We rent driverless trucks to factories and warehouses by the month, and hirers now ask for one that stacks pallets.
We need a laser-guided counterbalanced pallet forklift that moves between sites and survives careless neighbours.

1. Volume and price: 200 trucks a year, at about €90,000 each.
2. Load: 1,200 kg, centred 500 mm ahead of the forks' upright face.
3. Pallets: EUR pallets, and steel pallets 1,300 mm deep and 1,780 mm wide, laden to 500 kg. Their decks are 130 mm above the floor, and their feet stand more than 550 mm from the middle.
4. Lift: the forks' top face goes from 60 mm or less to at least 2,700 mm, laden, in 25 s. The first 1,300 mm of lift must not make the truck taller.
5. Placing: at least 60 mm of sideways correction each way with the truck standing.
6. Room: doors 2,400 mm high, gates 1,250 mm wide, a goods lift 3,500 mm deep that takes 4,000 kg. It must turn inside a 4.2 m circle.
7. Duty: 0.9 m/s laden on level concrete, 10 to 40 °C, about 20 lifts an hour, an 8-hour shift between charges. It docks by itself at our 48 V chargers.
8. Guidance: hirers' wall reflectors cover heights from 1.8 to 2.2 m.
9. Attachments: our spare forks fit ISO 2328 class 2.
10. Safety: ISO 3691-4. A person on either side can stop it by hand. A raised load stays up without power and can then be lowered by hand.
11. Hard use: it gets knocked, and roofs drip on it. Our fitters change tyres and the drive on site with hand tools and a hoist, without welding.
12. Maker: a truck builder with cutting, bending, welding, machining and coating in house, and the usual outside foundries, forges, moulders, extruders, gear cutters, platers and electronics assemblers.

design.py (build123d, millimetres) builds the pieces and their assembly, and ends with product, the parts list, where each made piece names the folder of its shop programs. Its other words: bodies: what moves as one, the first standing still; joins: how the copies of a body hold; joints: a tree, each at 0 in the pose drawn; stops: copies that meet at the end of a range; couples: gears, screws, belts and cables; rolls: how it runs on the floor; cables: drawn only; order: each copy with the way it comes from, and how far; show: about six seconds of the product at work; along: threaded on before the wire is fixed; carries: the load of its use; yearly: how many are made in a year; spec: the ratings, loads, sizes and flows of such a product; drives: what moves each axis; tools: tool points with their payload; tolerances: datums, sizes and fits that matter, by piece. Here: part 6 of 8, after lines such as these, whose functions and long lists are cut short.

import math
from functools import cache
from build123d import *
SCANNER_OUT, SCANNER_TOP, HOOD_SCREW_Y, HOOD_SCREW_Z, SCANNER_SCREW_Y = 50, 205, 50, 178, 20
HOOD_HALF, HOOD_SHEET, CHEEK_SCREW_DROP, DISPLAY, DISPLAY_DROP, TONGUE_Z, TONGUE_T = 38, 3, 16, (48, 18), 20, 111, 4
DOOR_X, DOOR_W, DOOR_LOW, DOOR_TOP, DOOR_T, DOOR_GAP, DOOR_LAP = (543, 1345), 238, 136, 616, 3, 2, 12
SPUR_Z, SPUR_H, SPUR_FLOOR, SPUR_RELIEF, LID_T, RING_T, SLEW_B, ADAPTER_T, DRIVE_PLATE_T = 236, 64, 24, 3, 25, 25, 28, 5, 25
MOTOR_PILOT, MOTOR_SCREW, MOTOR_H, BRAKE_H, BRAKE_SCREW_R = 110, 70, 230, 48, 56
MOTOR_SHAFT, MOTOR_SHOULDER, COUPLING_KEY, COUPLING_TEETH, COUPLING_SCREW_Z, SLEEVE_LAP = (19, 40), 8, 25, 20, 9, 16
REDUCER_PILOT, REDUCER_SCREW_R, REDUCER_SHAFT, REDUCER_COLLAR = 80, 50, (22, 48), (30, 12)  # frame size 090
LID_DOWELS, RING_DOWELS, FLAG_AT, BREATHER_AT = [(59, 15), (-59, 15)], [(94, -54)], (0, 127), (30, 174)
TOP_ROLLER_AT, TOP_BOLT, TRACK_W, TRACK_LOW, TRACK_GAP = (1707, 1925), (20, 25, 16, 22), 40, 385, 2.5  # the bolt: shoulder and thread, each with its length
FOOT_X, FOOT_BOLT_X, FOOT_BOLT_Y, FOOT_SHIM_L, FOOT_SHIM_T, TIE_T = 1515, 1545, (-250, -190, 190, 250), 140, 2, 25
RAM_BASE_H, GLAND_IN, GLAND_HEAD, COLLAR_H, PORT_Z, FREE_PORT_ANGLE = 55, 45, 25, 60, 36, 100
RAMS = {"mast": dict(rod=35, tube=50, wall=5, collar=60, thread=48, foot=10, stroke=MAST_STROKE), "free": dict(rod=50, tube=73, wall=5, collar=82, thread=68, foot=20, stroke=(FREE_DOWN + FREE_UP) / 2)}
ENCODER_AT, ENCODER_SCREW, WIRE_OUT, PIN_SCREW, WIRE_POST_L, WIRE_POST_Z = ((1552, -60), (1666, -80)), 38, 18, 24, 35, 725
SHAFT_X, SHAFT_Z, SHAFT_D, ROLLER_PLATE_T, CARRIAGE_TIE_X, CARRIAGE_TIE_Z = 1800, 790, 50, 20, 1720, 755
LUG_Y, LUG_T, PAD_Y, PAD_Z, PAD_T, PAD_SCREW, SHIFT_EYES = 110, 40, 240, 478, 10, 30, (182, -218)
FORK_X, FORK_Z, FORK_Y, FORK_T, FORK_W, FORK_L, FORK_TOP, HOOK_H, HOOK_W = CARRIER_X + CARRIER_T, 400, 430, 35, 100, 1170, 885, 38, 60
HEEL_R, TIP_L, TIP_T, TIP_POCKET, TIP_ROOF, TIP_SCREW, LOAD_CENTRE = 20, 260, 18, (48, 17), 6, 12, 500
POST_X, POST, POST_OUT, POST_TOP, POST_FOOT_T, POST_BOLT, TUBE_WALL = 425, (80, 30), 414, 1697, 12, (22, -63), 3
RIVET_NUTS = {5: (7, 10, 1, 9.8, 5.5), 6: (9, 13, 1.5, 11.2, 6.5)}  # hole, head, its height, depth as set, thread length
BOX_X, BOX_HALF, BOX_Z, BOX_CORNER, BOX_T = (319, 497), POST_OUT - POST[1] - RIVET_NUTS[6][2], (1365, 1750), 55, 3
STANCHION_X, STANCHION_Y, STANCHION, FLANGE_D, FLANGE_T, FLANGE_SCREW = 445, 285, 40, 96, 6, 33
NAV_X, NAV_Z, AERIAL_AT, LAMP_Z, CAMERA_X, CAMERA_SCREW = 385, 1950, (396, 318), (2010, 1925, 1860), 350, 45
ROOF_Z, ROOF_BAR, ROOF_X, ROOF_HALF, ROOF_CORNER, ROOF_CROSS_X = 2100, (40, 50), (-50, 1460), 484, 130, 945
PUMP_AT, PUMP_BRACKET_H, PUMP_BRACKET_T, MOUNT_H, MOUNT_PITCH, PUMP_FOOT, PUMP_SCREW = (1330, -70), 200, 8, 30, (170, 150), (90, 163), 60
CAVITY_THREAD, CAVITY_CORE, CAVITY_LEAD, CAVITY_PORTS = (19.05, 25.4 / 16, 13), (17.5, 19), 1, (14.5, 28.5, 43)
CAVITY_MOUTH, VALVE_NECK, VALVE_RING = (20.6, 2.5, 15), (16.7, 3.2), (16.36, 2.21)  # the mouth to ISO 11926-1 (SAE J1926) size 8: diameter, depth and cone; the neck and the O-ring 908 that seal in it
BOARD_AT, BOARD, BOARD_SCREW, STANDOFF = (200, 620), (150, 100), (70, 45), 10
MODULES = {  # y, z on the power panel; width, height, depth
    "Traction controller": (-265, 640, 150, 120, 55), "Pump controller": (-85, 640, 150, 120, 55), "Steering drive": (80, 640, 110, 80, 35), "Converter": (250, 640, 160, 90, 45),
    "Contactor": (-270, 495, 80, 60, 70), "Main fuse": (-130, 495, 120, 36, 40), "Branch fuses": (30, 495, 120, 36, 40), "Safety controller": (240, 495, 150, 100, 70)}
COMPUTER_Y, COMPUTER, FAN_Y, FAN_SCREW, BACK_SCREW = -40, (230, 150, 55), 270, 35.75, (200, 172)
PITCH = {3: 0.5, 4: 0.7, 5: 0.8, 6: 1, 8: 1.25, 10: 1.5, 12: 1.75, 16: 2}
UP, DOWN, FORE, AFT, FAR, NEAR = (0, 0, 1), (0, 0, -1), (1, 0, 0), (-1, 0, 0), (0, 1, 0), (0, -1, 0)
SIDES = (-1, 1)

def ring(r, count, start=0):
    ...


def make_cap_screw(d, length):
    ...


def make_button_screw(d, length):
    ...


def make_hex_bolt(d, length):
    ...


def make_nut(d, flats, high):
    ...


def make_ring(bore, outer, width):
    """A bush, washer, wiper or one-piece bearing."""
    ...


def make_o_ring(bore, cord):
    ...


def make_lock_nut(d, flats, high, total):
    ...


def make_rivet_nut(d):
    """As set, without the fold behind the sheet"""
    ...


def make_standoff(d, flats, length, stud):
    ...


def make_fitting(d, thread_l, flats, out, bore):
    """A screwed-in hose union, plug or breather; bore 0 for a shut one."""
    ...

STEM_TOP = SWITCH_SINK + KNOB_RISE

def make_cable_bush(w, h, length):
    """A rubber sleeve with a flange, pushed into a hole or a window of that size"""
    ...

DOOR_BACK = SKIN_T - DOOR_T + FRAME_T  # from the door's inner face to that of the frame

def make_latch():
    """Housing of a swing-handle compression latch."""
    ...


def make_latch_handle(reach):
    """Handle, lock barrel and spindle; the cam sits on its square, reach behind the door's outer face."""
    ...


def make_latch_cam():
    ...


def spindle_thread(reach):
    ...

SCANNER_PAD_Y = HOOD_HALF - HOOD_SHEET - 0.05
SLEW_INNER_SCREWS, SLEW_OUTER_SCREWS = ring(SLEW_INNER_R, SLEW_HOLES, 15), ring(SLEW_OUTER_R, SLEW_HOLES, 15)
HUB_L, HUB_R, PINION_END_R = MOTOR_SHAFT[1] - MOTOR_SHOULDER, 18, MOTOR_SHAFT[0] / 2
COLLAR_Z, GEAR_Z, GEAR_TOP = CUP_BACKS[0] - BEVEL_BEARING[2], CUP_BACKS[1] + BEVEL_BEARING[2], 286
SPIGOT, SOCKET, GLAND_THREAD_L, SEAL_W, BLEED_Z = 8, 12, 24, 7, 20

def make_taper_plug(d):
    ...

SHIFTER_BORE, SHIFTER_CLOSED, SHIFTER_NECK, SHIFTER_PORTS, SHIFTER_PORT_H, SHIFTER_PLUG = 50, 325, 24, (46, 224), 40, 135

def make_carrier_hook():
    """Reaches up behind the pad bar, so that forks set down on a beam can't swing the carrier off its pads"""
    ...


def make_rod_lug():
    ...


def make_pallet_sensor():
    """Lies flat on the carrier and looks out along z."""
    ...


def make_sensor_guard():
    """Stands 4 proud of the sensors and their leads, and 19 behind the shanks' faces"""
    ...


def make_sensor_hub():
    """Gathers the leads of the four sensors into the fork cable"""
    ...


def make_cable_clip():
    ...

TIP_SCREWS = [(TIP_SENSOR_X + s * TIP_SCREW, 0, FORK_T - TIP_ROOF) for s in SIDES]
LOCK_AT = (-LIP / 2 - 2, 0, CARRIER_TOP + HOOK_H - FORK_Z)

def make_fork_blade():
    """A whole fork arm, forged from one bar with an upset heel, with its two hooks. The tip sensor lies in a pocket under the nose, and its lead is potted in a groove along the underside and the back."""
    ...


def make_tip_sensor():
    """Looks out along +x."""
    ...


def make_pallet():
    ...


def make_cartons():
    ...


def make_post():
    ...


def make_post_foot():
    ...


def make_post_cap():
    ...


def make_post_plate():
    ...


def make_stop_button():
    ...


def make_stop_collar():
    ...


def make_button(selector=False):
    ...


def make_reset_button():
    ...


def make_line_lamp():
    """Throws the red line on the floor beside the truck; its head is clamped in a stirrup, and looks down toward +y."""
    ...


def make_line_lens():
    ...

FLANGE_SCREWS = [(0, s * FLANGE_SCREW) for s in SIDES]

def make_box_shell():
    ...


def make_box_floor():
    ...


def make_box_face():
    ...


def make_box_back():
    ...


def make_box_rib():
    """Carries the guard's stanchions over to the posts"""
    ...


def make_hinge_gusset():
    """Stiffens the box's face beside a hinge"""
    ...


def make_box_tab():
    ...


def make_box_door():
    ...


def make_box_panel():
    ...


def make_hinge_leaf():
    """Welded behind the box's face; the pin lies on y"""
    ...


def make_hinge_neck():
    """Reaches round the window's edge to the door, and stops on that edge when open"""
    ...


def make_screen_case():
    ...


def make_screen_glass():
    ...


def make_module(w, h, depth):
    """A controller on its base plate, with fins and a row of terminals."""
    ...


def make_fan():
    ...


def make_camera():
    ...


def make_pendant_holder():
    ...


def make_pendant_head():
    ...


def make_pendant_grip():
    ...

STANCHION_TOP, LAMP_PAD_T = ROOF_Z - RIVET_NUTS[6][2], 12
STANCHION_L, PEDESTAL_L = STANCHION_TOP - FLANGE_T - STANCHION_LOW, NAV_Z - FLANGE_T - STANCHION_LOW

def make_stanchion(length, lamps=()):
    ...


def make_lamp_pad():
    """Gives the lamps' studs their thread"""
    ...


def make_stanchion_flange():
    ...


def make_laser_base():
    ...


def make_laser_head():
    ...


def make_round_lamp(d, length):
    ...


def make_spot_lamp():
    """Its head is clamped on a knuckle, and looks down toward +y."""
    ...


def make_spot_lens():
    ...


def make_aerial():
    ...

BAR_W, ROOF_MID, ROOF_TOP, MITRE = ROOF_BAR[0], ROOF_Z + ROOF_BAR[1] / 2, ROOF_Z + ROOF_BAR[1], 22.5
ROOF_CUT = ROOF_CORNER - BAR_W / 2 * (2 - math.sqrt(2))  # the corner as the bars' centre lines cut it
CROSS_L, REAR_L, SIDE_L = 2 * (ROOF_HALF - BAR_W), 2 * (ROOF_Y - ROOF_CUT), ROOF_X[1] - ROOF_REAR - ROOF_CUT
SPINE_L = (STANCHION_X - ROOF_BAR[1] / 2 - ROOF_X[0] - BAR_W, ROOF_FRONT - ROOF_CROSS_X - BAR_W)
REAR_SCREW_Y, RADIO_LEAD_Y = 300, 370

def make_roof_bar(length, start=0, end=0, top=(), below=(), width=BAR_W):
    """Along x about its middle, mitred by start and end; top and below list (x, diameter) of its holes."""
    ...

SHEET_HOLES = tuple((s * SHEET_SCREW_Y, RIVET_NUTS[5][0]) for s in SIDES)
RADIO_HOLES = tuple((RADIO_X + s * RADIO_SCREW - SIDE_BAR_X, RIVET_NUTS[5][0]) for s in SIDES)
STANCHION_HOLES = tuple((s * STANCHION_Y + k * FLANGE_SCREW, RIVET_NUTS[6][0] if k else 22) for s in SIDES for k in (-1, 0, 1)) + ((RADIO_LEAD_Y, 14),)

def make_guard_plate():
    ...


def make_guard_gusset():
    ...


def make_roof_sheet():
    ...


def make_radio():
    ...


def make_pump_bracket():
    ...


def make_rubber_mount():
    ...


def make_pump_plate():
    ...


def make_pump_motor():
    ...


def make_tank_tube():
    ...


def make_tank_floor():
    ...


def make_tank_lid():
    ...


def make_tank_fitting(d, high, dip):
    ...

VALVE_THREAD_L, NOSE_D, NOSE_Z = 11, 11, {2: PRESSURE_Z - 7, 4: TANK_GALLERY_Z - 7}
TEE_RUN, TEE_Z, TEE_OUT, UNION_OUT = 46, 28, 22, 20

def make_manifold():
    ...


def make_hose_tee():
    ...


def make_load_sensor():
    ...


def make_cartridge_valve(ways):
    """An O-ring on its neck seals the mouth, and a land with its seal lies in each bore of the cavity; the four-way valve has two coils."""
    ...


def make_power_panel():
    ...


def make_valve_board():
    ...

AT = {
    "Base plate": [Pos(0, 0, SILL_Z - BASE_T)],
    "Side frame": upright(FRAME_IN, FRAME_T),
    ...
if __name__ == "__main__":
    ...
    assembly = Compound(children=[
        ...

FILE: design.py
        *[place * make_ring(SHAFT_D + 0.06, SHAFT_D + 5, LUG_T) for place in AT["Shift bush"]],  # Shift bush
        *[place * make_rod_lug() for place in AT["Rod lug"]],  # Rod lug
        *[place * make_carrier_hook() for place in AT["Carrier hook"]],  # Carrier hook
        *[place * make_hex_bolt(10, 35) for place in AT["Carrier hook screw"]],  # Carrier hook screw
        *[place * make_pallet_sensor() for place in AT["Pallet sensor"]],  # Pallet sensor
        *[place * make_cap_screw(4, 16) for place in AT["Pallet sensor screw"]],  # Pallet sensor screw
        *[place * make_sensor_guard() for place in AT["Sensor guard"]],  # Sensor guard
        *[place * make_sensor_hub() for place in AT["Sensor hub"]],  # Sensor hub
        *[place * make_cap_screw(4, 30) for place in AT["Sensor hub screw"]],  # Sensor hub screw
        *[place * make_cable_clip() for place in AT["Cable clip"]],  # Cable clip
        *[place * make_hex_bolt(8, 12) for place in AT["Clip screw"]],  # Clip screw
        *[place * make_fork_blade() for place in AT["Fork blade"]],  # Fork blade
        *[place * make_hex_bolt(10, 45) for place in AT["Fork lock screw"]],  # Fork lock screw
        *[place * make_cap_screw(8, 16) for place in AT["Fork stop screw"]],  # Fork stop screw
        *[place * make_tip_sensor() for place in AT["Tip sensor"]],  # Tip sensor
        *[place * make_cap_screw(3, 10) for place in AT["Tip sensor screw"]],  # Tip sensor screw
        *[place * make_pallet() for place in AT["Pallet"]],  # Pallet
        *[place * make_cartons() for place in AT["Cartons"]],  # Cartons
        *[place * make_post() for place in AT["Post"]],  # Post
        *[place * make_post_foot() for place in AT["Post foot"]],  # Post foot
        *[place * make_post_cap() for place in AT["Post cap"]],  # Post cap
        *[place * make_post_plate() for place in AT["Post plate"]],  # Post plate
        *[place * make_rivet_nut(6) for place in AT["Post rivet nut"]],  # Post rivet nut
        *[place * make_cap_screw(10, 30) for place in AT["Post bolt"]],  # Post bolt
        *[place * make_stop_button() for place in AT["Stop button"]],  # Stop button
        *[place * make_stop_collar() for place in AT["Stop collar"]],  # Stop collar
        *[place * make_nut(22, 26, 5) for place in AT["Stop nut"]],  # Stop nut
        *[place * make_reset_button() for place in AT["Reset button"]],  # Reset button
        *[place * make_line_lamp() for place in AT["Line lamp"]],  # Line lamp
        *[place * make_line_lens() for place in AT["Line lamp lens"]],  # Line lamp lens

        *[place * make_box_shell() for place in AT["Box shell"]],  # Box shell
        *[place * make_box_floor() for place in AT["Box floor"]],  # Box floor
        *[place * make_box_face() for place in AT["Box face"]],  # Box face
        *[place * make_box_rib() for place in AT["Box rib"]],  # Box rib
        *[place * make_hinge_gusset() for place in AT["Hinge gusset"]],  # Hinge gusset
        *[place * make_box_tab() for place in AT["Box tab"]],  # Box tab
        *[place * make_cap_screw(6, 16) for place in AT["Box screw"]],  # Box screw
        *[place * make_box_back() for place in AT["Box back"]],  # Box back
        *[place * make_button_screw(5, 10) for place in AT["Back screw"]],  # Back screw
        *[place * make_hinge_leaf() for place in AT["Hinge leaf"]],  # Hinge leaf
        *[place * make_latch_handle(2 * BOX_T) for place in AT["Box handle"]],  # Box handle
        *[place * make_latch_cam() for place in AT["Box cam"]],  # Box cam
        *[place * make_ring(6.4, 12, 1.6) for place in AT["Box cam washer"]],  # Box cam washer
        *[place * make_hex_bolt(6, 12) for place in AT["Box cam screw"]],  # Box cam screw
        *[place * make_box_door() for place in AT["Box door"]],  # Box door
        *[place * make_box_panel() for place in AT["Box panel"]],  # Box panel
        *[place * make_hinge_neck() for place in AT["Hinge neck"]],  # Hinge neck
        *[place * make_latch() for place in AT["Box latch"]],  # Box latch
        *[place * make_screen_case() for place in AT["Screen case"]],  # Screen case
        *[place * make_screen_glass() for place in AT["Screen glass"]],  # Screen glass
        *[place * make_button(True) for place in AT["Selector"]],  # Selector
        *[place * make_button() for place in AT["Blue button"]],  # Blue button
        *[place * make_button() for place in AT["Amber button"]],  # Amber button
        *[place * make_button() for place in AT["Red button"]],  # Red button
        *[place * make_button() for place in AT["Green button"]],  # Green button
        *[place * make_nut(22, 26, 5) for place in AT["Button nut"]],  # Button nut
        *[place * make_module(*COMPUTER) for place in AT["Navigation computer"]],  # Navigation computer
        *[place * make_button_screw(5, 16) for place in AT["Computer screw"]],  # Computer screw
        *[place * make_lock_nut(5, 8, 4.7, 6.2) for place in AT["Computer nut"]],  # Computer nut
        *[place * make_fan() for place in AT["Fan"]],  # Fan
        *[place * make_button_screw(4, 35) for place in AT["Fan screw"]],  # Fan screw
        *[place * make_lock_nut(4, 7, 3.2, 5) for place in AT["Fan nut"]],  # Fan nut
        *[place * make_camera() for place in AT["Camera"]],  # Camera
        *[place * make_cap_screw(4, 8) for place in AT["Camera screw"]],  # Camera screw
        *[place * make_pendant_holder() for place in AT["Pendant holder"]],  # Pendant holder
        *[place * make_button_screw(6, 16) for place in AT["Holder screw"]],  # Holder screw
        *[place * make_pendant_head() for place in AT["Pendant head"]],  # Pendant head
        *[place * make_pendant_grip() for place in AT["Pendant grip"]],  # Pendant grip
        *[place * make_stanchion(STANCHION_L) for place in AT["Near stanchion"]],  # Near stanchion
        *[place * make_stanchion(STANCHION_L, LAMP_Z) for place in AT["Far stanchion"]],  # Far stanchion
        *[place * make_lamp_pad() for place in AT["Lamp pad"]],  # Lamp pad
        *[place * make_stanchion(PEDESTAL_L) for place in AT["Laser pedestal"]],  # Laser pedestal
        *[place * make_stanchion_flange() for place in AT["Stanchion flange"]],  # Stanchion flange
        *[place * make_cable_bush(26, 26, BOX_T + FLANGE_T) for place in AT["Stanchion bush"]],  # Stanchion bush
        *[place * make_cap_screw(6, 20) for place in AT["Stanchion screw"]],  # Stanchion screw
        *[place * make_lock_nut(6, 10, 5.2, 7) for place in AT["Stanchion nut"]],  # Stanchion nut
        *[place * make_cap_screw(6, 16) for place in AT["Laser screw"]],  # Laser screw
        *[place * make_laser_base() for place in AT["Laser base"]],  # Laser base
        *[place * make_laser_head() for place in AT["Laser head"]],  # Laser head
        *[place * make_spot_lamp() for place in AT["Spot lamp"]],  # Spot lamp
        *[place * make_spot_lens() for place in AT["Spot lamp lens"]],  # Spot lamp lens
        *[place * make_round_lamp(54, 45) for place in AT["Beacon"]],  # Beacon
        *[place * make_nut(12, 17, 4) for place in AT["Lamp nut"]],  # Lamp nut
        *[place * make_round_lamp(50, 35) for place in AT["Horn"]],  # Horn
        *[place * make_aerial() for place in AT["Aerial"]],  # Aerial
        *[place * make_nut(8, 11, 3) for place in AT["Aerial nut"]],  # Aerial nut
        *[place * make_roof_bar(SIDE_L, MITRE) for place in AT["Near roof bar"]],  # Near roof bar
        *[place * make_roof_bar(SIDE_L, -MITRE, below=RADIO_HOLES) for place in AT["Far roof bar"]],  # Far roof bar
        *[place * make_roof_bar(ROOF_CUT * math.sqrt(2), MITRE, -MITRE) for place in AT["Corner roof bar"]],  # Corner roof bar
        *[place * make_roof_bar(REAR_L, MITRE, -MITRE, tuple((s * REAR_SCREW_Y, RIVET_NUTS[5][0]) for s in SIDES)) for place in AT["Rear roof bar"]],  # Rear roof bar
        *[place * make_roof_bar(CROSS_L, top=SHEET_HOLES, below=STANCHION_HOLES, width=ROOF_BAR[1]) for place in AT["Bearer bar"]],  # Bearer bar
        *[place * make_roof_bar(CROSS_L, top=SHEET_HOLES) for place in AT["Cross bar"]],  # Cross bar
        *[place * make_roof_bar(SPINE_L[0]) for place in AT["Short spine"]],  # Short spine
        *[place * make_roof_bar(SPINE_L[1]) for place in AT["Long spine"]],  # Long spine
        *[place * make_guard_plate() for place in AT["Guard plate"]],  # Guard plate
        *[place * make_guard_gusset() for place in AT["Guard gusset"]],  # Guard gusset
        *[place * make_hex_bolt(12, 20) for place in AT["Guard bolt"]],  # Guard bolt
        *[place * make_rivet_nut(5) for place in AT["Roof rivet nut"]],  # Roof rivet nut
        *[place * make_rivet_nut(6) for place in AT["Bearer rivet nut"]],  # Bearer rivet nut
        *[place * make_roof_sheet() for place in AT["Roof sheet"]],  # Roof sheet
        *[place * make_ring(5.3, 15, 1.2) for place in AT["Roof washer"]],  # Roof washer
        *[place * make_button_screw(5, 16) for place in AT["Roof screw"]],  # Roof screw
        *[place * make_cable_bush(14, 14, TUBE_WALL + 1) for place in AT["Radio lead bush"]],  # Radio lead bush
        *[place * make_radio() for place in AT["Radio"]],  # Radio
        *[place * make_cap_screw(5, 16) for place in AT["Radio screw"]],  # Radio screw
        *[place * make_pump_bracket() for place in AT["Pump bracket"]],  # Pump bracket
        *[place * make_cap_screw(8, 20) for place in AT["Bracket screw"]],  # Bracket screw
        *[place * make_rubber_mount() for place in AT["Rubber mount"]],  # Rubber mount
        *[place * make_pump_plate() for place in AT["Pump plate"]],  # Pump plate
        *[place * make_lock_nut(8, 13, 6.8, 9.2) for place in AT["Mount nut"]],  # Mount nut
        *[place * make_pump_motor() for place in AT["Pump motor"]],  # Pump motor
        *[place * make_cap_screw(8, 20) for place in AT["Pump screw"]],  # Pump screw
        *[place * make_tank_tube() for place in AT["Tank tube"]],  # Tank tube
        *[place * make_tank_floor() for place in AT["Tank floor"]],  # Tank floor
        *[place * make_tank_lid() for place in AT["Tank lid"]],  # Tank lid
        *[place * make_cap_screw(8, 20) for place in AT["Tank screw"]],  # Tank screw
        *[place * make_tank_fitting(46, 34, 90) for place in AT["Filler cap"]],  # Filler cap
        *[place * make_tank_fitting(62, 80, 280) for place in AT["Return filter"]],  # Return filter
        *[place * make_tank_fitting(32, 30, 325) for place in AT["Suction pipe"]],  # Suction pipe
        *[place * make_manifold() for place in AT["Manifold"]],  # Manifold
        *[place * make_cap_screw(8, 110) for place in AT["Manifold screw"]],  # Manifold screw
        *[place * make_cartridge_valve(2) for place in AT["Lowering valve"]],  # Lowering valve
        *[place * make_hose_tee() for place in AT["Mast tee"]],  # Mast tee
        *[place * make_cartridge_valve(2) for place in AT["Lift valve"]],  # Lift valve
        *[place * make_cartridge_valve(4) for place in AT["Shift valve"]],  # Shift valve
        *[place * make_o_ring(*VALVE_RING) for place in AT["Valve O-ring"]],  # Valve O-ring
        *[place * make_load_sensor() for place in AT["Load sensor"]],  # Load sensor
        *[place * make_fitting(14, 10, 19, UNION_OUT, 7) for place in AT["Hose union"]],  # Hose union
        *[place * make_taper_plug(10) for place in AT["Gallery plug"]],  # Gallery plug
        *[place * make_power_panel() for place in AT["Power panel"]],  # Power panel
        *[place * make_cap_screw(6, 16) for place in AT["Panel screw"]],  # Panel screw
        *[place * make_module(*MODULES["Traction controller"][2:]) for place in AT["Traction controller"]],  # Traction controller
        *[place * make_module(*MODULES["Pump controller"][2:]) for place in AT["Pump controller"]],  # Pump controller
        *[place * make_module(*MODULES["Steering drive"][2:]) for place in AT["Steering drive"]],  # Steering drive
        *[place * make_module(*MODULES["Converter"][2:]) for place in AT["Converter"]],  # Converter
        *[place * make_module(*MODULES["Contactor"][2:]) for place in AT["Contactor"]],  # Contactor
        *[place * make_module(*MODULES["Main fuse"][2:]) for place in AT["Main fuse"]],  # Main fuse
        *[place * make_module(*MODULES["Branch fuses"][2:]) for place in AT["Branch fuses"]],  # Branch fuses
        *[place * make_module(*MODULES["Safety controller"][2:]) for place in AT["Safety controller"]],  # Safety controller
        *[place * make_cap_screw(5, 12) for place in AT["Module screw"]],  # Module screw
        *[place * make_valve_board() for place in AT["Valve board"]],  # Valve board
        *[place * make_standoff(3, 5.5, STANDOFF, 6) for place in AT["Board standoff"]],  # Board standoff
        *[place * make_cap_screw(3, 6) for place in AT["Board screw"]],  # Board screw
    ])


# ---- The product

S235, S355, DC01, C45, ALLOY = "mild steel S235", "structural steel S355", "steel DC01", "steel C45", "alloy steel 42CrMo4"
CASE_STEEL, FREE_CUTTING, SHAFTING, BRONZE, ACETAL = "case-hardening steel 16MnCr5", "free-cutting steel 11SMnPb30", "hardened shaft steel", "phosphor bronze", "acetal (POM)"
ORANGE, BLACK, GREY = "#fb7a0a paint", "#22282d paint", "#4d5a6c paint"
BATTERY_PACK = "LiFePO4 traction battery 48 V 300 Ah in steel case, with fuse, BMS protection, thermistors, a switched charge port and a keyed 160 A plug"
TRACTION_MOTOR = "traction motor 48 V 1.57 kW, 5 N m at 3000 rpm, 15 N m peak"
STEERING_GEARMOTOR = "servo motor 48 V 400 W, 1.27 N m, with absolute encoder and planetary reducer 35:1"
BEVEL_SET = "matched pair of lapped spiral bevel gears 6:42, module 3, case-hardened"
PUMP_SET = "pump motor 48 V 3 kW with gear pump 5 cm3, check valve and relief valve 110 bar"
FORK_ARM = "forged fork arm 100 x 35 x 1170, ISO 2328 class 2, quenched and tempered, 900 kg at 500 mm to ISO 2330, with sensor pocket and lead groove"
SHIFTER = "hydraulic cylinder 50/25 x 150 with built-in CANopen position sensor, eye ends for 20 mm pins, 180 bar"
DOOR_LATCH, CABINET_LATCH = (f"snap-in swing-handle compression latch 88 x 28, grip {grip}" for grip in (25, 6))
CABINET_HINGE = "concealed gooseneck cabinet hinge 50 mm, weld-on, 95 deg"
DISCONNECT = "battery disconnect switch 48 V 250 A, push off and pull on, 10 mm stroke, with a detent at each end"
SCANNER = "safety laser scanner 270 deg, 24 V 4 W"
COUPLING = "steel curved-tooth gear coupling, bores 19 with keyways, 100 N m, 1 deg a hub, greased, plugs together"
LIT_BUTTON = "lit push button 22 mm, momentary, 1 NO, LED 24 V"


def male(d, pitch, low, high):
    return {"male": True, "d": d, "pitch": pitch, "from": [0, 0, low], "to": [0, 0, high]}


def female(d, at, along, depth, pitch=None):
    return {"male": False, "d": d, "pitch": pitch or PITCH[d], "from": list(at), "to": [a + b * depth for a, b in zip(at, along)]}


def made(folder, material, finish, threads=None):
    return {"folder": folder, "material": material, "finish": finish} | ({"threads": threads} if threads else {})


def bought(name, material, finish, grams, threads=None, prop=False):
    return {"bought": name, "material": material, "finish": finish, "grams": grams} | ({"threads": threads} if threads else {}) | ({"prop": True} if prop else {})


def copies(*names):
    """The copies of these pieces; a name with a number is one copy."""
    return [copy for name in names for copy in ([f"{name}-{k + 1}" for k in range(len(AT[name]))] if name in AT else [name])]


def half(which, *names):
    """The first or second half of each piece's copies."""
    return [copy for name in names for n in [len(AT[name]) // 2] for copy in copies(name)[which * n:which * n + n]]


def some(numbers, *names):
    return [f"{name}-{k}" for name in names for k in numbers]


def rivet_nut(d):
    deep, thread = RIVET_NUTS[d][3:]
    return f"rivet nut M{d} with flat head, as set in a 3 mm wall", "steel", "zinc steel", {5: 2, 6: 4.3}[d], [female(d, (0, 0, -deep), UP, thread)]


VALVE_THREAD = [male(*CAVITY_THREAD[:2], -VALVE_THREAD_L, -VALVE_NECK[1])]
BUTTON_THREAD, LAMP_THREAD, TANK_THREAD = [male(22, 1.5, -17, 0)], [male(12, 1, -LAMP_PAD_T, 6)], [male(24, 1.5, -10, 0)]


PIECES = {
    "Base plate": made("base_plate", S355, ORANGE),
    "Side frame": made("side_frame", S355, ORANGE),
    "Near skin": made("near_skin", S235, ORANGE),
    "Far skin": made("far_skin", S235, ORANGE),
    "Rear bulkhead": made("rear_bulkhead", S355, ORANGE),
    "Front bulkhead": made("front_bulkhead", S355, ORANGE),
    "Drive wall": made("drive_wall", S355, ORANGE),
    "Post shelf": made("post_shelf", S355, ORANGE),
    "Wheel cheek": made("wheel_cheek", S355, ORANGE),
    "Wheel hood": made("wheel_hood", S355, ORANGE),
    "Skirt": made("skirt", S235, ORANGE),
    "Scanner wall": made("scanner_wall", S235, ORANGE),
    "Scanner guard": made("scanner_guard", S235, ORANGE),
    "Lifting eye": made("lifting_eye", S355, ORANGE),
    "Trunnion cap": made("trunnion_cap", S355, ORANGE),
    "Cap bolt": {"bought": "ISO4762 M10x60"},
    "Bumper": bought("safety contact edge 28 x 22 on aluminium rail, 8k2, 24 V", "rubber EPDM", "black rubber", 1400),
    "Bumper screw": {"bought": "ISO4762 M5x16"},
    "Counterweight slab": made("counterweight_slab", S235, BLACK),
    "Tail weight": made("tail_weight", S235, BLACK),
    "Side weight": made("side_weight", S235, BLACK),
    "Weight bolt": {"bought": "ISO4017 M16x50"},
    "Battery tray": made("battery_tray", S235, BLACK),
    "Battery": bought(BATTERY_PACK, "steel", "#3a4450 paint", 200000),
    "Battery plug": bought(BATTERY_PACK, "PA6-GF30", "grey plastic", 180),
    "Counterweight bolt": {"bought": "ISO4762 M16x90"},
    "Load axle": made("load_axle", C45, ORANGE),
    "Axle screw": {"bought": "ISO7380 M6x16"},
    "Axle spacer": made("axle_spacer", FREE_CUTTING, "zinc steel"),
    "Axle washer": bought("shaft end washer 13 x 48 x 5", "steel", "zinc steel", 65),
    "Axle end screw": {"bought": "ISO4017 M12x30"},
    "Axle tube": made("axle_tube", FREE_CUTTING, "zinc steel"),
    "Load bearing inner": bought("ball bearing 6207-2RS, 35 x 72 x 17", "bearing steel", "ground steel", 100),
    "Load bearing outer": bought("ball bearing 6207-2RS, 35 x 72 x 17", "bearing steel", "ground steel", 190),
    "Load hub": made("load_hub", "ductile iron", BLACK),
    "Load tyre": bought("bonded tread 200 x 90 on 160, cast polyurethane 95 A, 1700 kg", "polyurethane", "#3c3f42 plastic", 1220),
    "Rear cover": made("rear_cover", "ABS", ORANGE),
    "Cover washer": {"bought": "ISO7089 M6"},
    "Cover screw": {"bought": "ISO7380 M6x12"},
    "Near light strip": bought("self-adhesive flexible LED status strip 24 V 3 W", "silicone", "#c8f5dc plastic", 40),
    "Far light strip": bought("self-adhesive flexible LED status strip 24 V 3 W", "silicone", "#c8f5dc plastic", 40),
    "Switch bracket": made("switch_bracket", S235, BLACK),
    "Switch bracket screw": {"bought": "ISO4762 M8x16"},
    "Disconnect switch": bought(DISCONNECT, "bakelite", "light grey plastic", 420, [male(22, 1.5, 0, 22)]),
    "Disconnect stem": bought(DISCONNECT, "PA6-GF30", "white plastic", 30, [female(8, (0, 0, STEM_TOP), DOWN, 14)]),
    "Disconnect nut": bought("lock nut M22x1.5", "steel", "zinc steel", 10, [female(22, (0, 0, 0), UP, 6, 1.5)]),
    "Disconnect knob": bought("mushroom knob 58 mm with M8 stud", "PA6", "red plastic", 40, [male(8, 1.25, -12, 0)]),
    "Deck lid": made("deck_lid", DC01, ORANGE),
    "Deck screw": {"bought": "ISO7380 M6x12"},
    "Deck handle": bought("snap-in flush pull 110 x 42", "PA6", "black plastic", 25),
    "Pendant socket": bought("panel feed-through M12, A-coded, thread M16x1.5, with two plugs", "brass", "nickel", 60, [male(16, 1.5, -10, 0)]),
    "Socket nut": bought("hex lock nut M16x1.5", "brass", "nickel", 3, [female(16, (0, 0, 0), UP, 3, 1.5)]),
    "Scanner lead bush": bought("push-in cable bush for a 16 mm hole", "rubber", "black rubber", 1),
    "Hose way bush": bought("push-in cable grommet for a 110 x 70 window", "rubber", "black rubber", 20),
    "Deck bridge": made("deck_bridge", DC01, ORANGE),
    "Deck rib": made("deck_rib", DC01, ORANGE),
    "Rib screw": {"bought": "ISO4762 M6x16"},
    "Cover tab": made("cover_tab", S235, ORANGE),
    "Cover hook": made("cover_hook", DC01, "zinc steel"),
    "Hook keeper": made("hook_keeper", DC01, ORANGE),
    "Door": made("door", DC01, ORANGE),
    "Door hook": made("door_hook", DC01, ORANGE),
    "Door seal": made("door_seal", "foam", "black rubber"),
    "Door latch": bought(DOOR_LATCH, "PA6-GF30", "black plastic", 30),
    "Door handle": bought(DOOR_LATCH, "zinc", "black plastic", 55, spindle_thread(DOOR_T + DOOR_BACK)),
    "Latch cam": made("latch_cam", DC01, "zinc steel"),
    "Cam washer": {"bought": "ISO7089 M6"},
    "Cam screw": {"bought": "ISO4017 M6x12"},
    "Tether screw": {"bought": "ISO7380 M5x12"},
    "Charging plate": bought("AGV charging contact plate 2 x 150 A, 48 V", "PA6-GF30", "#8a8478 plastic", 250),
    "Charging plate screw": {"bought": "ISO7380 M5x12"},
    "Scanner hood": made("scanner_hood", DC01, ORANGE),
    "Hood screw": {"bought": "ISO4762 M5x8"},
    "Scanner body": bought(SCANNER, "aluminium", "#d8dadc paint", 200, [hole for s in SIDES for hole in (female(4, (0, s * SCANNER_SCREW_Y, 0), DOWN, 8), female(4, (0, s * SCANNER_PAD_Y, -CHEEK_SCREW_DROP), (0, -s, 0), 8))]),
    "Scanner window": bought(SCANNER, "PC", "black plastic", 50),
    "Scanner display": bought(SCANNER, "PC", "black plastic", 1),
    "Scanner screw": {"bought": "ISO4762 M4x8"},
    "Hood cheek screw": {"bought": "ISO7380 M4x10"},
    "Drive plate": made("drive_plate", S355, BLACK, [female(12, (*FLAG_AT, 0), UP, DRIVE_PLATE_T, 1)]),
    "Drive bolt": {"bought": "ISO4762 M12x45"},
    "Slewing inner screw": {"bought": "ISO4762 M8x40"},
    "Slewing adapter": made("slewing_adapter", S355, "blackened steel"),
    "Slewing inner ring": bought("bolted crossed roller bearing 115 x 240 x 28, static 135 kN", "bearing steel", "ground steel", 2829, [female(8, (x, y, SLEW_B), DOWN, SLEW_B) for x, y in SLEW_INNER_SCREWS]),
    "Traction motor frame": bought(TRACTION_MOTOR, "steel", BLACK, 10500),
    "Traction motor shield": bought(TRACTION_MOTOR, "aluminium", "aluminium", 1800, [female(6, (x, y, MOTOR_H), DOWN, 16) for x, y in ring(BRAKE_SCREW_R, 3, 90)]),
    "Motor screw": {"bought": "ISO4762 M10x30"},
    "Brake body": bought("spring-applied brake 16 N m, 24 V 30 W, bore 20", "steel", "zinc steel", 3200, [female(4, (s * 36, 0, BRAKE_H), DOWN, 10) for s in SIDES]),
    "Brake screw": {"bought": "ISO4762 M6x60"},
    "Motor encoder": bought("magnetic incremental safety encoder 58 mm, 1024 lines, 24 V", "aluminium", "black plastic", 180),
    "Encoder screw": {"bought": "ISO4762 M4x10"},
    "Steering reducer": bought(STEERING_GEARMOTOR, "steel", "aluminium", 2600),
    "Steering servo": bought(STEERING_GEARMOTOR, "steel", BLACK, 1400),
    "Reducer screw": {"bought": "ISO4762 M6x20"},
    "Zero switch": bought("inductive proximity switch M12x1, 24 V, 4 mm", "brass", "nickel", 25, [male(12, 1, -26, 32)]),
    "Zero switch nut": bought("hex lock nut M12x1", "brass", "nickel", 4, [female(12, (0, 0, 0), UP, 4, 1)]),
    "Steering shaft": bought(STEERING_GEARMOTOR, "steel", "ground steel", 450, [female(8, (0, 0, -REDUCER_SHAFT[1]), UP, 19)]),
    "Steering pinion": made("steering_pinion", CASE_STEEL, "steel"),
    "Pinion washer": bought("shaft end washer 8.4 x 30 x 3", "steel", "zinc steel", 15),
    "Pinion screw": {"bought": "ISO4017 M8x20"},
    "Slewing outer ring": bought("bolted crossed roller bearing 115 x 240 x 28, static 135 kN", "bearing steel", "ground steel", 3971),
    "Slewing outer screw": {"bought": "ISO4762 M8x55"},
    "Ring gear": made("ring_gear", ALLOY, "steel"),
    "Gearbox lid": made("gearbox_lid", S355, BLACK),
    "Lid screw": {"bought": "ISO4762 M8x30"},
    "Lid dowel": {"bought": "ISO2338 8x24"},
    "Ring dowel": {"bought": "ISO2338 8x24"},
    "Zero pin": {"bought": "ISO2338 6x16"},
    "Breather": bought("gearbox filler and breather plug M10x1", "brass", "brass", 15, [male(10, 1, -8, 0)]),
    "Pinion seal": bought("rotary shaft seal 30 x 47 x 7, type A, nbr", "rubber NBR", "black rubber", 17),
    "Spur case": made("spur_case", "ductile iron", BLACK),
    "Level plug": bought("taper plug DIN 906 M10x1", "steel", "zinc steel", 4, [male(10, 1, -8, 0)]),
    "Tower screw": {"bought": "ISO4762 M12x30"},
    "Bevel case": made("bevel_case", "ductile iron", BLACK),
    "Case cover": made("case_cover", "ductile iron", BLACK),
    "Cup shim": bought("shim ring 50 x 62 x 1, steel, DIN 988", "steel", "steel", 8),
    "Crown shim": bought("shim ring 63 x 80 x 1, steel, DIN 988", "steel", "steel", 15),
    "Cover O-ring": {"bought": "ORING 137x2"},
    "Case screw": {"bought": "ISO4762 M8x25"},
    "Drain plug": bought("screw plug DIN 910 M10x1 with sealing ring", "steel", "zinc steel", 12, [male(10, 1, -8, 0)]),
    "Wheel seal": bought("rotary shaft seal 40 x 62 x 7, type A, nbr", "rubber NBR", "black rubber", 27),
    "Wheel side cup": bought("taper roller bearing 30208, 40 x 80 x 19.75", "bearing steel", "ground steel", 140),
    "Cover side cup": bought("taper roller bearing 30206, 30 x 62 x 17.25", "bearing steel", "ground steel", 80),
    "Pinion bearing outer": bought("ball bearing 6006, 30 x 55 x 13", "bearing steel", "ground steel", 75),
    "Pinion tail bearing outer": bought("ball bearing 6002, 15 x 32 x 9", "bearing steel", "ground steel", 19),
    "Bevel bearing outer": bought("taper roller bearing 30205, 25 x 52 x 16.25", "bearing steel", "ground steel", 50),
    "Pinion shim": bought("laminated bearing shim 48 x 52 x 1, peels by 0.05", "steel", "steel", 2),
    "Cup spacer": made("cup_spacer", FREE_CUTTING, "steel"),
    "Drive pinion": made("drive_pinion", CASE_STEEL, "steel"),
    "Pinion key": bought("parallel key DIN6885 A 6 x 6 x 25, steel C45", "steel C45", "steel", 7),
    "Coupling hub": bought(COUPLING, "steel", "blackened steel", 190, [female(5, (HUB_R, 0, COUPLING_SCREW_Z), AFT, HUB_R - PINION_END_R - 2.8)]),
    "Coupling sleeve": bought(COUPLING, "steel", "blackened steel", 370),
    "Coupling screw": {"bought": "ISO4026 M5x6"},
    "Pinion bearing inner": bought("ball bearing 6006, 30 x 55 x 13", "bearing steel", "ground steel", 42),
    "Pinion tail bearing inner": bought("ball bearing 6002, 15 x 32 x 9", "bearing steel", "ground steel", 11),
    "Traction motor rotor": bought(TRACTION_MOTOR, "steel", "steel", 6000),
    "Brake disc": bought("spring-applied brake 16 N m, 24 V 30 W, bore 20", "steel", "black linings", 255),
    "Bevel pinion": bought(BEVEL_SET, "steel", "ground steel", 480, [male(20, 1.5, GEAR_TOP - 1, GEAR_TOP + 12)]),
    "Bevel bearing inner": bought("taper roller bearing 30205, 25 x 52 x 16.25", "bearing steel", "ground steel", 100),
    "Bevel spacer": made("bevel_spacer", FREE_CUTTING, "steel"),
    "Gear key": bought("parallel key DIN6885 A 6 x 6 x 32, steel C45", "steel C45", "steel", 9),
    "Spur gear": made("spur_gear", CASE_STEEL, "steel"),
    "Gear nut": {"bought": "ISO4035 M20x1.5"},
    "Wheel shaft": made("wheel_shaft", ALLOY, "steel"),
    "Crown wheel": bought(BEVEL_SET, "steel", "ground steel", 1600),
    "Flange key": bought("parallel key DIN6885 A 10 x 8 x 32, steel C45", "steel C45", "steel", 19),
    "Crown key": bought("parallel key DIN6885 A 10 x 8 x 22, steel C45", "steel C45", "steel", 13),
    "Wheel side cone": bought("taper roller bearing 30208, 40 x 80 x 19.75", "bearing steel", "ground steel", 280),
    "Cover side cone": bought("taper roller bearing 30206, 30 x 62 x 17.25", "bearing steel", "ground steel", 150),
    "Wheel flange": made("wheel_flange", C45, "blackened steel"),
    "Flange washer": bought("shaft end washer 13 x 48 x 5", "steel", "zinc steel", 65),
    "Flange screw": {"bought": "ISO4017 M12x30"},
    "Wheel stud": {"bought": "ROD M12x40"},
    "Wheel nut": {"bought": "ISO4032 M12"},
    "Drive rim": made("drive_rim", "ductile iron", BLACK),
    "Drive tyre": bought("bonded tread 230 x 75 on 180, cast polyurethane 93 A, 1400 kg", "polyurethane", "#b5643a plastic", 1450),
    "Outer rail": made("outer_rail", S355, BLACK),
    "Rail head": made("rail_head", S355, BLACK),
    "Mast band": made("mast_band", S235, BLACK),
    "Sling plug": bought("hexagon blanking screw M12 x 10", "steel", "zinc steel", 18, [male(12, 1.75, -10, 0)]),
    "Mast foot": made("mast_foot", S355, BLACK),
    "Foot shim": made("foot_shim", DC01, "zinc steel"),
    "Foot washer": {"bought": "ISO7089 M16"},
    "Foot bolt": {"bought": "ISO4762 M16x50"},
    "Trunnion lug": made("trunnion_lug", S355, BLACK),
    "Trunnion": made("trunnion", S355, BLACK),
    "Ram stay": made("ram_stay", S355, BLACK),
    "Mast ram base": made("mast_ram_base", S355, BLACK),
    "Mast ram tube": made("mast_ram_tube", S355, BLACK),
    "Mast ram collar": made("mast_ram_collar", S355, BLACK, [female(48, (0, 0, COLLAR_H), DOWN, GLAND_THREAD_L + 2, 1.5), female(8, (RAMS["mast"]["collar"] / 2, 0, BLEED_Z), AFT, 10, 1)]),
    "Mast ram gland": made("mast_ram_gland", BRONZE, "bronze", [male(48, 1.5, -GLAND_THREAD_L, -3)]),
    "Mast rod seal": bought("hydraulic rod seal 35 x 45 x 7, polyurethane u-cup, 400 bar", "TPU", "#2f86c8 plastic", 4),
    "Mast rod wiper": bought("metal-cased wiper 35 x 45 x 7, nbr", "rubber NBR", "black rubber", 8),
    "Mast ram screw": {"bought": "ISO4762 M10x35"},
    "Mast burst valve": bought("hose-burst valve in a union, taper stud M14x1.5", "steel", "zinc steel", 45, [male(14, 1.5, -10, 0)]),
    "Mast plunger": made("mast_plunger", SHAFTING, "chrome"),
    "Mast plunger stop": made("mast_plunger_stop", BRONZE, "bronze"),
    "Mast stop screw": {"bought": "ISO4762 M10x25"},
    "Gland O-ring": {"bought": "ORING 49x2"},
    "Bleed plug": bought("taper plug DIN 906 M8x1", "steel", "zinc steel", 2, [male(8, 1, -8, 0)]),
    "Height encoder": bought("draw-wire encoder 2 m with extension wire and eye, CANopen, 24 V", "aluminium", "#2a5ca8 paint", 350),
    "Height encoder screw": {"bought": "ISO4762 M5x12"},
    "Inner rail": made("inner_rail", S355, BLACK),
    "Track bar": made("track_bar", S355, BLACK),
    "Low tie": made("low_tie", S355, BLACK),
    "Mid tie": made("mid_tie", S355, BLACK),
    "Tie web": made("tie_web", S355, BLACK),
    "Web end": made("web_end", S355, BLACK),
    "Tie gusset": made("tie_gusset", S355, BLACK),
    "Mast bridge": made("mast_bridge", S355, BLACK),
    "Clamp lug": made("clamp_lug", S355, BLACK),
    "Hose bracket": made("hose_bracket", S235, BLACK),
    "Hose bracket screw": {"bought": "ISO4762 M6x30"},
    "Bridge screw": {"bought": "ISO4762 M12x45"},
    "Free ram base": made("free_ram_base", S355, BLACK),
    "Free ram tube": made("free_ram_tube", S355, BLACK),
    "Free ram collar": made("free_ram_collar", S355, BLACK, [female(68, (0, 0, COLLAR_H), DOWN, GLAND_THREAD_L + 2, 1.5)]),
    "Free ram gland": made("free_ram_gland", BRONZE, "bronze", [male(68, 1.5, -GLAND_THREAD_L, -3)]),
    "Free rod seal": bought("hydraulic rod seal 50 x 60 x 7, polyurethane u-cup, 400 bar", "TPU", "#2f86c8 plastic", 6),
    "Free rod wiper": bought("metal-cased wiper 50 x 60 x 7, nbr", "rubber NBR", "black rubber", 12),
    "Free ram screw": {"bought": "ISO4762 M10x35"},
    "Free burst valve": bought("hose-burst valve 30 l/min in a union for a DN10 hose, taper stud M14x1.5", "steel", "zinc steel", 45, [male(14, 1.5, -10, 0)]),
    "Free plunger": made("free_plunger", SHAFTING, "chrome"),
    "Free ram piston": made("free_ram_piston", BRONZE, "bronze"),
    "Free stop screw": {"bought": "ISO4762 M10x30"},
    "Piston seal": bought("hydraulic piston seal 63 x 52 x 4, polyurethane, 250 bar", "TPU", "#2f86c8 plastic", 5),
    "Piston screw seal": bought("copper sealing ring DIN 7603 A 10 x 16 x 1.5", "copper", "copper", 1.5),
    "Roller stub": made("roller_stub", S355, "steel"),
    "Top stub": made("top_stub", C45, "blackened steel"),
    "Top stub bolt": bought("shoulder screw ISO 7379 20 x 25, M16", "steel", "blackened steel", 160, [male(16, 2, -TOP_BOLT[1] - TOP_BOLT[3], -TOP_BOLT[1])]),
    "Guide roller": bought("mast guide roller bearing 40 x 77.7 x 31, tread 36 wide, sealed, static 75 kN", "bearing steel", "ground steel", 840),
    "Roller circlip": bought("shaft circlip DIN 471 40 x 1.75, groove 37.5 x 1.85", "spring steel", "blackened spring steel", 6),
    "Pad shim": bought("laminated shim washer 10 x 23.6 x 2, peels by 0.1", "steel", "steel", 5),
    "Thrust pad": made("thrust_pad", ACETAL, "white plastic"),
    "Chain anchor": bought("leaf chain anchor M16, class 8.8, for BL644 (LH1244), with pin", "steel", "blackened steel", 290, [male(16, 2, -TIE_T - 22, 25)]),
    "Anchor nut": {"bought": "ISO4032 M16"},
    "Anchor lock nut": {"bought": "ISO4032 M16"},
    "Rear cheek": made("rear_cheek", S355, BLACK),
    "Front cheek": made("front_cheek", S355, BLACK),
    "Head block": made("head_block", S355, BLACK),
    "Chain guard": made("chain_guard", S355, BLACK),
    "Head screw": {"bought": "ISO4762 M12x35"},
    "Cheek screw": {"bought": "ISO7380 M6x20"},
    "Sheave pin": made("sheave_pin", ALLOY, "blackened steel"),
    "Keeper screw": {"bought": "ISO4762 M6x12"},
    "Pulley nut": {"bought": "ISO4035 M12"},
    "Wire post": bought("hexagon standoff M6 x 35, male and female", "steel", "zinc steel", 22, [male(6, 1, -12, 0), female(6, (0, 0, WIRE_POST_L), DOWN, 13)]),
    "Wire washer": {"bought": "ISO7089 M6"},
    "Wire screw": {"bought": "ISO7380 M6x12"},
    "Pulley screw": bought("shoulder screw ISO 7379 16 x 40, M12", "steel", "zinc steel", 110, [male(12, 1.75, -56, -40)]),
    "Pulley washer": bought("large washer ISO 7093 M16, 17 x 50 x 3", "steel", "zinc steel", 41),
    "Chain wheel": made("chain_wheel", C45, "blackened steel"),
    "Chain wheel bush": bought("wrapped composite bush 30 x 34 x 30", "bronze", "bronze", 45),
    "Hose pulley": made("hose_pulley", ACETAL, "white plastic"),
    "Roller plate": made("roller_plate", S355, BLACK),
    "Anchor plate": made("anchor_plate", S355, BLACK),
    "Carriage tie": made("carriage_tie", S355, BLACK),
    "Pad bar": made("pad_bar", S355, BLACK),
    "Slide pad": made("slide_pad", ACETAL, "black plastic"),
    "Pad washer": {"bought": "ISO7089 M6"},
    "Pad screw": {"bought": "ISO7380 M6x16"},
    "Shift shaft": made("shift_shaft", SHAFTING, "chrome"),
    "Shaft washer": bought("shaft end washer 13 x 64 x 5", "steel", "zinc steel", 120),
    "Shaft screw": {"bought": "ISO4017 M12x25"},
    "Shift barrel": bought(SHIFTER, "steel", BLACK, 3200, [female(13.2, (x, 0, SHIFTER_PORT_H), DOWN, 12, 1.337) for x in SHIFTER_PORTS]),
    "Hose clamp": bought("hose clamp block for an 8 mm line and two of 10 mm", "PP", "black plastic", 40),
    "Clamp screw": {"bought": "ISO4762 M6x50"},
    "Loop clamp": bought("hose clamp block for an 8 mm line, two of 10 mm and one of 16 mm", "PP", "black plastic", 55),
    "Loop clamp screw": {"bought": "ISO4762 M6x50"},
    "Eye shim": bought("shim ring 20 x 28 x 1, steel, DIN 988", "steel", "steel", 2),
    "Eye pin": made("eye_pin", ALLOY, "blackened steel"),
    "Eye circlip": bought("shaft circlip DIN 471 20 x 1.2, groove 19 x 1.3", "spring steel", "blackened spring steel", 1),
    "Shift rod": bought(SHIFTER, "steel", "chrome", 1650),
    "Fork bar": made("fork_bar", S355, BLACK),
    "Carrier end": made("carrier_end", S355, BLACK),
    "Carrier plate": made("carrier_plate", S355, BLACK),
    "Shift lug": made("shift_lug", S355, BLACK),
    "Shift bush": bought("wrapped composite bush 50 x 55 x 40", "bronze", "bronze", 120),
    "Rod lug": made("rod_lug", S355, BLACK),
    "Carrier hook": made("carrier_hook", S355, BLACK),
    "Carrier hook screw": {"bought": "ISO4017 M10x35"},
    "Pallet sensor": bought("flat infrared distance sensor 24 V, 10 to 300 mm, with two switching points", "zinc", "black plastic", 35),
    "Pallet sensor screw": {"bought": "ISO4762 M4x16"},
    "Sensor guard": made("sensor_guard", S355, BLACK),
    "Sensor hub": bought("passive sensor distributor 24 V, four keyed M8 sockets and an M12 plug", "PBT", "black plastic", 80),
    "Sensor hub screw": {"bought": "ISO4762 M4x30"},
    "Cable clip": bought("P-clip 6 mm for M8", "steel", "zinc steel", 10),
    "Clip screw": {"bought": "ISO4017 M8x12"},

    "Fork blade": bought(FORK_ARM, "steel", BLACK, 44300, [female(10, LOCK_AT, DOWN, HOOK_H), *[female(3, at, UP, TIP_ROOF) for at in TIP_SCREWS]]),
    "Fork lock screw": {"bought": "ISO4017 M10x45"},
    "Fork stop screw": {"bought": "ISO4762 M8x16"},
    "Tip sensor": bought("flat infrared sensor 24 V, 300 mm", "ABS", "#2a5ca8 plastic", 15),
    "Tip sensor screw": {"bought": "ISO4762 M3x10"},
    "Pallet": bought("steel tube pallet 1300 x 1780", "steel", "white paint", 55000, None, True),
    "Cartons": bought("stretch-wrapped stack of 18 cartons", "card", "#b99a6b paint", 400000, None, True),
    "Post": made("post", S235, BLACK),
    "Post foot": made("post_foot", S235, BLACK),
    "Post cap": made("post_cap", S235, BLACK, [female(12, (0, 0, 0), UP, 8, 1)]),
    "Post plate": made("post_plate", S235, BLACK),
    "Post rivet nut": bought(*rivet_nut(6)),
    "Post bolt": {"bought": "ISO4762 M10x30"},
    "Stop button": bought("one-piece emergency stop 22 mm for panels to 10 mm, twist release, 2 NC, keyed M12 plug", "PA6", "red plastic", 56, [male(22, 1.5, -17, 0)]),
    "Stop collar": bought("emergency stop guard collar 56 mm", "ABS", "yellow plastic", 8),
    "Stop nut": bought("hex lock nut M22x1.5", "PA6", "grey plastic", 3, [female(22, (0, 0, 0), UP, 5, 1.5)]),
    "Reset button": bought("steel push button M16x1, momentary, 1 NO", "stainless steel", "stainless steel", 18, [male(16, 1, -12, 0)]),
    "Line lamp": bought("LED line warning lamp, red, 24 V 9 W, tilting head, hollow stud M12x1", "aluminium", BLACK, 220, [male(12, 1, -12, 8)]),
    "Line lamp lens": bought("LED line warning lamp, red, 24 V 9 W, tilting head, hollow stud M12x1", "PC", "#ff4a26 plastic", 10),
    "Box shell": made("box_shell", DC01, GREY),
    "Box floor": made("box_floor", DC01, GREY),
    "Box face": made("box_face", DC01, GREY),
    "Box rib": made("box_rib", S235, GREY),
    "Hinge gusset": made("hinge_gusset", S235, GREY),
    "Box tab": made("box_tab", S235, GREY),
    "Box screw": {"bought": "ISO4762 M6x16"},
    "Box back": made("box_back", DC01, GREY),
    "Back screw": {"bought": "ISO7380 M5x10"},
    "Hinge leaf": bought(CABINET_HINGE, "steel", "steel", 20),
    "Box handle": bought(CABINET_LATCH, "zinc", "black plastic", 30, spindle_thread(2 * BOX_T)),
    "Box cam": made("latch_cam", DC01, "zinc steel"),
    "Box cam washer": {"bought": "ISO7089 M6"},
    "Box cam screw": {"bought": "ISO4017 M6x12"},
    "Box door": made("box_door", DC01, GREY),
    "Box panel": made("box_panel", DC01, GREY),
    "Hinge neck": bought(CABINET_HINGE, "steel", "steel", 110),
    "Box latch": bought(CABINET_LATCH, "PA6-GF30", "black plastic", 30),
    "Screen case": bought("7 inch touch panel 24 V 7 W", "ABS", "#9aa3b0 plastic", 480),
    "Screen glass": bought("7 inch touch panel 24 V 7 W", "glass", "white plastic", 45),
    "Selector": bought("selector switch 22 mm, 2 positions, 1 NO + 1 NC", "PA6", "black plastic", 45, BUTTON_THREAD),
    "Blue button": bought(LIT_BUTTON, "PA6", "#1f4fe0 plastic", 40, BUTTON_THREAD),
    "Amber button": bought(LIT_BUTTON, "PA6", "#f0c070 plastic", 40, BUTTON_THREAD),
    "Red button": bought(LIT_BUTTON, "PA6", "red plastic", 40, BUTTON_THREAD),
    "Green button": bought(LIT_BUTTON, "PA6", "#1fa678 plastic", 40, BUTTON_THREAD),
    "Button nut": bought("hex lock nut M22x1.5", "PA6", "grey plastic", 3, [female(22, (0, 0, 0), UP, 5, 1.5)]),
    "Navigation computer": bought("fanless navigation computer 24 V 35 W, CAN and Ethernet", "aluminium", "#2b2f36 paint", 1600),
    "Computer screw": {"bought": "ISO7380 M5x16"},
    "Computer nut": {"bought": "ISO7040 M5"},
    "Fan": bought("axial fan 80 x 80 x 25, 24 V 2 W", "PBT", "black plastic", 80),
    "Fan screw": {"bought": "ISO7380 M4x35"},
    "Fan nut": {"bought": "ISO10511 M4"},
    "Camera": bought("3D obstacle camera 24 V 4 W", "aluminium", BLACK, 150, [female(4, (0, s * CAMERA_SCREW, 0), DOWN, 8) for s in SIDES]),
    "Camera screw": {"bought": "ISO4762 M4x8"},
    "Pendant holder": made("pendant_holder", DC01, BLACK),
    "Holder screw": {"bought": "ISO7380 M6x16"},
    "Pendant head": bought("hand control pendant with enabling switch, 24 V", "ABS", "black plastic", 260),
    "Pendant grip": bought("hand control pendant with enabling switch, 24 V", "ABS", "#2f86c8 plastic", 90),
    "Near stanchion": made("near_stanchion", S235, BLACK),
    "Far stanchion": made("far_stanchion", S235, BLACK),
    "Lamp pad": made("lamp_pad", S235, BLACK, [female(12, (0, z, 0), UP, LAMP_PAD_T, 1) for z in LAMP_Z]),
    "Laser pedestal": made("laser_pedestal", S235, BLACK),
    "Stanchion flange": made("stanchion_flange", S235, BLACK),
    "Stanchion bush": bought("push-in cable bush for a 26 mm hole", "rubber", "black rubber", 2),
    "Stanchion screw": {"bought": "ISO4762 M6x20"},
    "Stanchion nut": {"bought": "ISO7040 M6"},
    "Laser screw": {"bought": "ISO4762 M6x16"},
    "Laser base": bought("navigation laser scanner 360 deg, 30 m, 24 V 10 W", "aluminium", "#27407e paint", 520, [female(6, (x, y, 0), UP, 12) for x, y in FLANGE_SCREWS]),
    "Laser head": bought("navigation laser scanner 360 deg, 30 m, 24 V 10 W", "PC", "#5a1a14 plastic", 200),
    "Spot lamp": bought("LED spot warning lamp, red, 24 V 9 W, tilting head, hollow stud M12x1", "aluminium", BLACK, 210, LAMP_THREAD),
    "Spot lamp lens": bought("LED spot warning lamp, red, 24 V 9 W, tilting head, hollow stud M12x1", "PC", "#ff4a26 plastic", 20),
    "Beacon": bought("LED flashing beacon 24 V 3 W, hollow stud M12x1", "PC", "#6a1420 plastic", 70, LAMP_THREAD),
    "Lamp nut": bought("hex lock nut M12x1", "brass", "nickel", 4, [female(12, (0, 0, 0), UP, 4, 1)]),
    "Horn": bought("sounder 24 V 2 W, hollow stud M12x1", "ABS", "light grey plastic", 60, LAMP_THREAD),
    "Aerial": bought("rod aerial 2.4 and 5 GHz, stud M8x0.75", "ABS", "black plastic", 25, [male(8, 0.75, -8, 0)]),
    "Aerial nut": bought("hex lock nut M8x0.75", "brass", "nickel", 1, [female(8, (0, 0, 0), UP, 3, 0.75)]),
    "Near roof bar": made("near_roof_bar", S355, BLACK),
    "Far roof bar": made("far_roof_bar", S355, BLACK),
    "Corner roof bar": made("corner_roof_bar", S355, BLACK),
    "Rear roof bar": made("rear_roof_bar", S355, BLACK),
    "Bearer bar": made("bearer_bar", S355, BLACK),
    "Cross bar": made("cross_bar", S355, BLACK),
    "Short spine": made("short_spine", S355, BLACK),
    "Long spine": made("long_spine", S355, BLACK),
    "Guard plate": made("guard_plate", S355, BLACK),
    "Guard gusset": made("guard_gusset", S355, BLACK),
    "Guard bolt": {"bought": "ISO4017 M12x20"},
    "Roof rivet nut": bought(*rivet_nut(5)),
    "Bearer rivet nut": bought(*rivet_nut(6)),
    "Roof sheet": made("roof_sheet", "PC", "#c9d6cc plastic"),
    "Roof washer": bought("large washer ISO 7093 M5, 5.3 x 15 x 1.2", "steel", "zinc steel", 1.5),
    "Roof screw": {"bought": "ISO7380 M5x16"},
    "Radio lead bush": bought("push-in cable bush for a 14 mm hole", "rubber", "black rubber", 1),
    "Radio": bought("industrial Wi-Fi client 24 V 5 W", "aluminium", BLACK, 450),
    "Radio screw": {"bought": "ISO4762 M5x16"},
    "Pump bracket": made("pump_bracket", S235, BLACK),
    "Bracket screw": {"bought": "ISO4762 M8x20"},
    "Rubber mount": bought("rubber buffer mount 40 x 30 M8, two studs", "steel and rubber", "black rubber", 85, [male(8, 1.25, -10, 0), male(8, 1.25, MOUNT_H, MOUNT_H + 20)]),
    "Pump plate": made("pump_plate", S235, BLACK),
    "Mount nut": {"bought": "ISO7040 M8"},
    "Pump motor": bought(PUMP_SET, "steel", BLACK, 21600),
    "Pump screw": {"bought": "ISO4762 M8x20"},
    "Tank tube": made("tank_tube", S235, BLACK),
    "Tank floor": made("tank_floor", S235, BLACK),
    "Tank lid": made("tank_lid", S235, BLACK),
    "Tank screw": {"bought": "ISO4762 M8x20"},
    "Filler cap": bought("filler breather with dipstick M24x1.5", "PA6", "red plastic", 45, TANK_THREAD),
    "Return filter": bought("tank-top return filter 25 l/min, 25 um, M24x1.5", "aluminium", "aluminium", 420, TANK_THREAD),
    "Suction pipe": bought("suction pipe with strainer, M24x1.5", "steel", "zinc steel", 220, TANK_THREAD),
    "Manifold": made("manifold", "aluminium 6061-T6", "aluminium"),
    "Manifold screw": {"bought": "ISO4762 M8x110"},
    "Lowering valve": bought("proportional 2/2 flow valve cartridge size 08, pressure-compensated, 20 l/min, shut without current, screw knob for emergency lowering, 24 V 20 W", "steel", BLACK, 420, VALVE_THREAD),
    "Mast tee": bought("adjustable hydraulic run tee M14x1.5 with seal", "steel", "zinc steel", 80, [male(14, 1.5, -10, 0)]),
    "Lift valve": bought("2/2 seat valve cartridge size 08, blocks both ways without current, manual release, 24 V 20 W", "steel", BLACK, 420, VALVE_THREAD),
    "Shift valve": bought("4/3 solenoid valve cartridge size 08, closed centre, two coils 24 V 20 W", "steel", BLACK, 700, VALVE_THREAD),
    "Valve O-ring": bought("O-ring 908, 16.36 x 2.21, nbr 90", "rubber NBR", "black rubber", 0.3),
    "Load sensor": bought("two-channel safety pressure transmitter 160 bar, 4 to 20 mA, 24 V, stud M14x1.5 with seal", "stainless steel", "stainless steel", 110, [male(14, 1.5, -10, 0)]),
    "Hose union": bought("hydraulic hose union M14x1.5 with seal", "steel", "zinc steel", 35, [male(14, 1.5, -10, 0)]),
    "Gallery plug": bought("taper plug DIN 906 M10x1", "steel", "zinc steel", 4, [male(10, 1, -8, 0)]),
    "Power panel": made("power_panel", "aluminium 5052-H32", "aluminium"),
    "Panel screw": {"bought": "ISO4762 M6x16"},
    "Traction controller": bought("AC motor controller 48 V 150 A with brake output and safe torque off, CANopen", "aluminium", "#2b2f36 plastic", 1200),
    "Pump controller": bought("AC motor controller 48 V 150 A with safe torque off, CANopen", "aluminium", "#2b2f36 plastic", 1200),
    "Steering drive": bought("servo drive 48 V 30 A with safe torque off and safe position output, CANopen", "aluminium", "#27407e paint", 350),
    "Converter": bought("isolated DC/DC converter 48 V to 24 V 15 A", "aluminium", "aluminium", 800),
    "Contactor": bought("main contactor 48 V 200 A, coil 24 V", "bakelite", "black plastic", 450),
    "Main fuse": bought("fuse holder with 160 A strip fuse", "bakelite", "black plastic", 150),
    "Branch fuses": bought("two-way fuse holder with 15 A and 30 A fuses, 80 V", "bakelite", "black plastic", 120),
    "Safety controller": bought("two-channel safety controller 24 V, 24 inputs, two encoder inputs, 10 outputs and a 6 A relay, CAN", "PC", "yellow plastic", 400),
    "Module screw": {"bought": "ISO4762 M5x12"},
    "Valve board": made("valve_board", "FR4", "green"),
    "Board standoff": bought("hexagon standoff M3 x 10, male and female", "brass", "brass", 2, [male(3, 0.5, -6, 0), female(3, (0, 0, STANDOFF), DOWN, 7)]),
    "Board screw": {"bought": "ISO4762 M3x6"},
}

ROLLER_SET = ("Guide roller", "Roller circlip", "Pad shim", "Thrust pad")
MAST_ROLLERS, CARRIAGE_ROLLERS, TOP_ROLLERS = (1, 2, 3, 4), (5, 6, 7, 8), (9, 10)
BODIES = {
    "frame": copies("Base plate"),
    "near load wheel": half(0, "Load bearing outer", "Load hub", "Load tyre"),
    "far load wheel": half(1, "Load bearing outer", "Load hub", "Load tyre"),
    "steering pinion": copies("Steering shaft", "Steering pinion", "Pinion washer", "Pinion screw"),
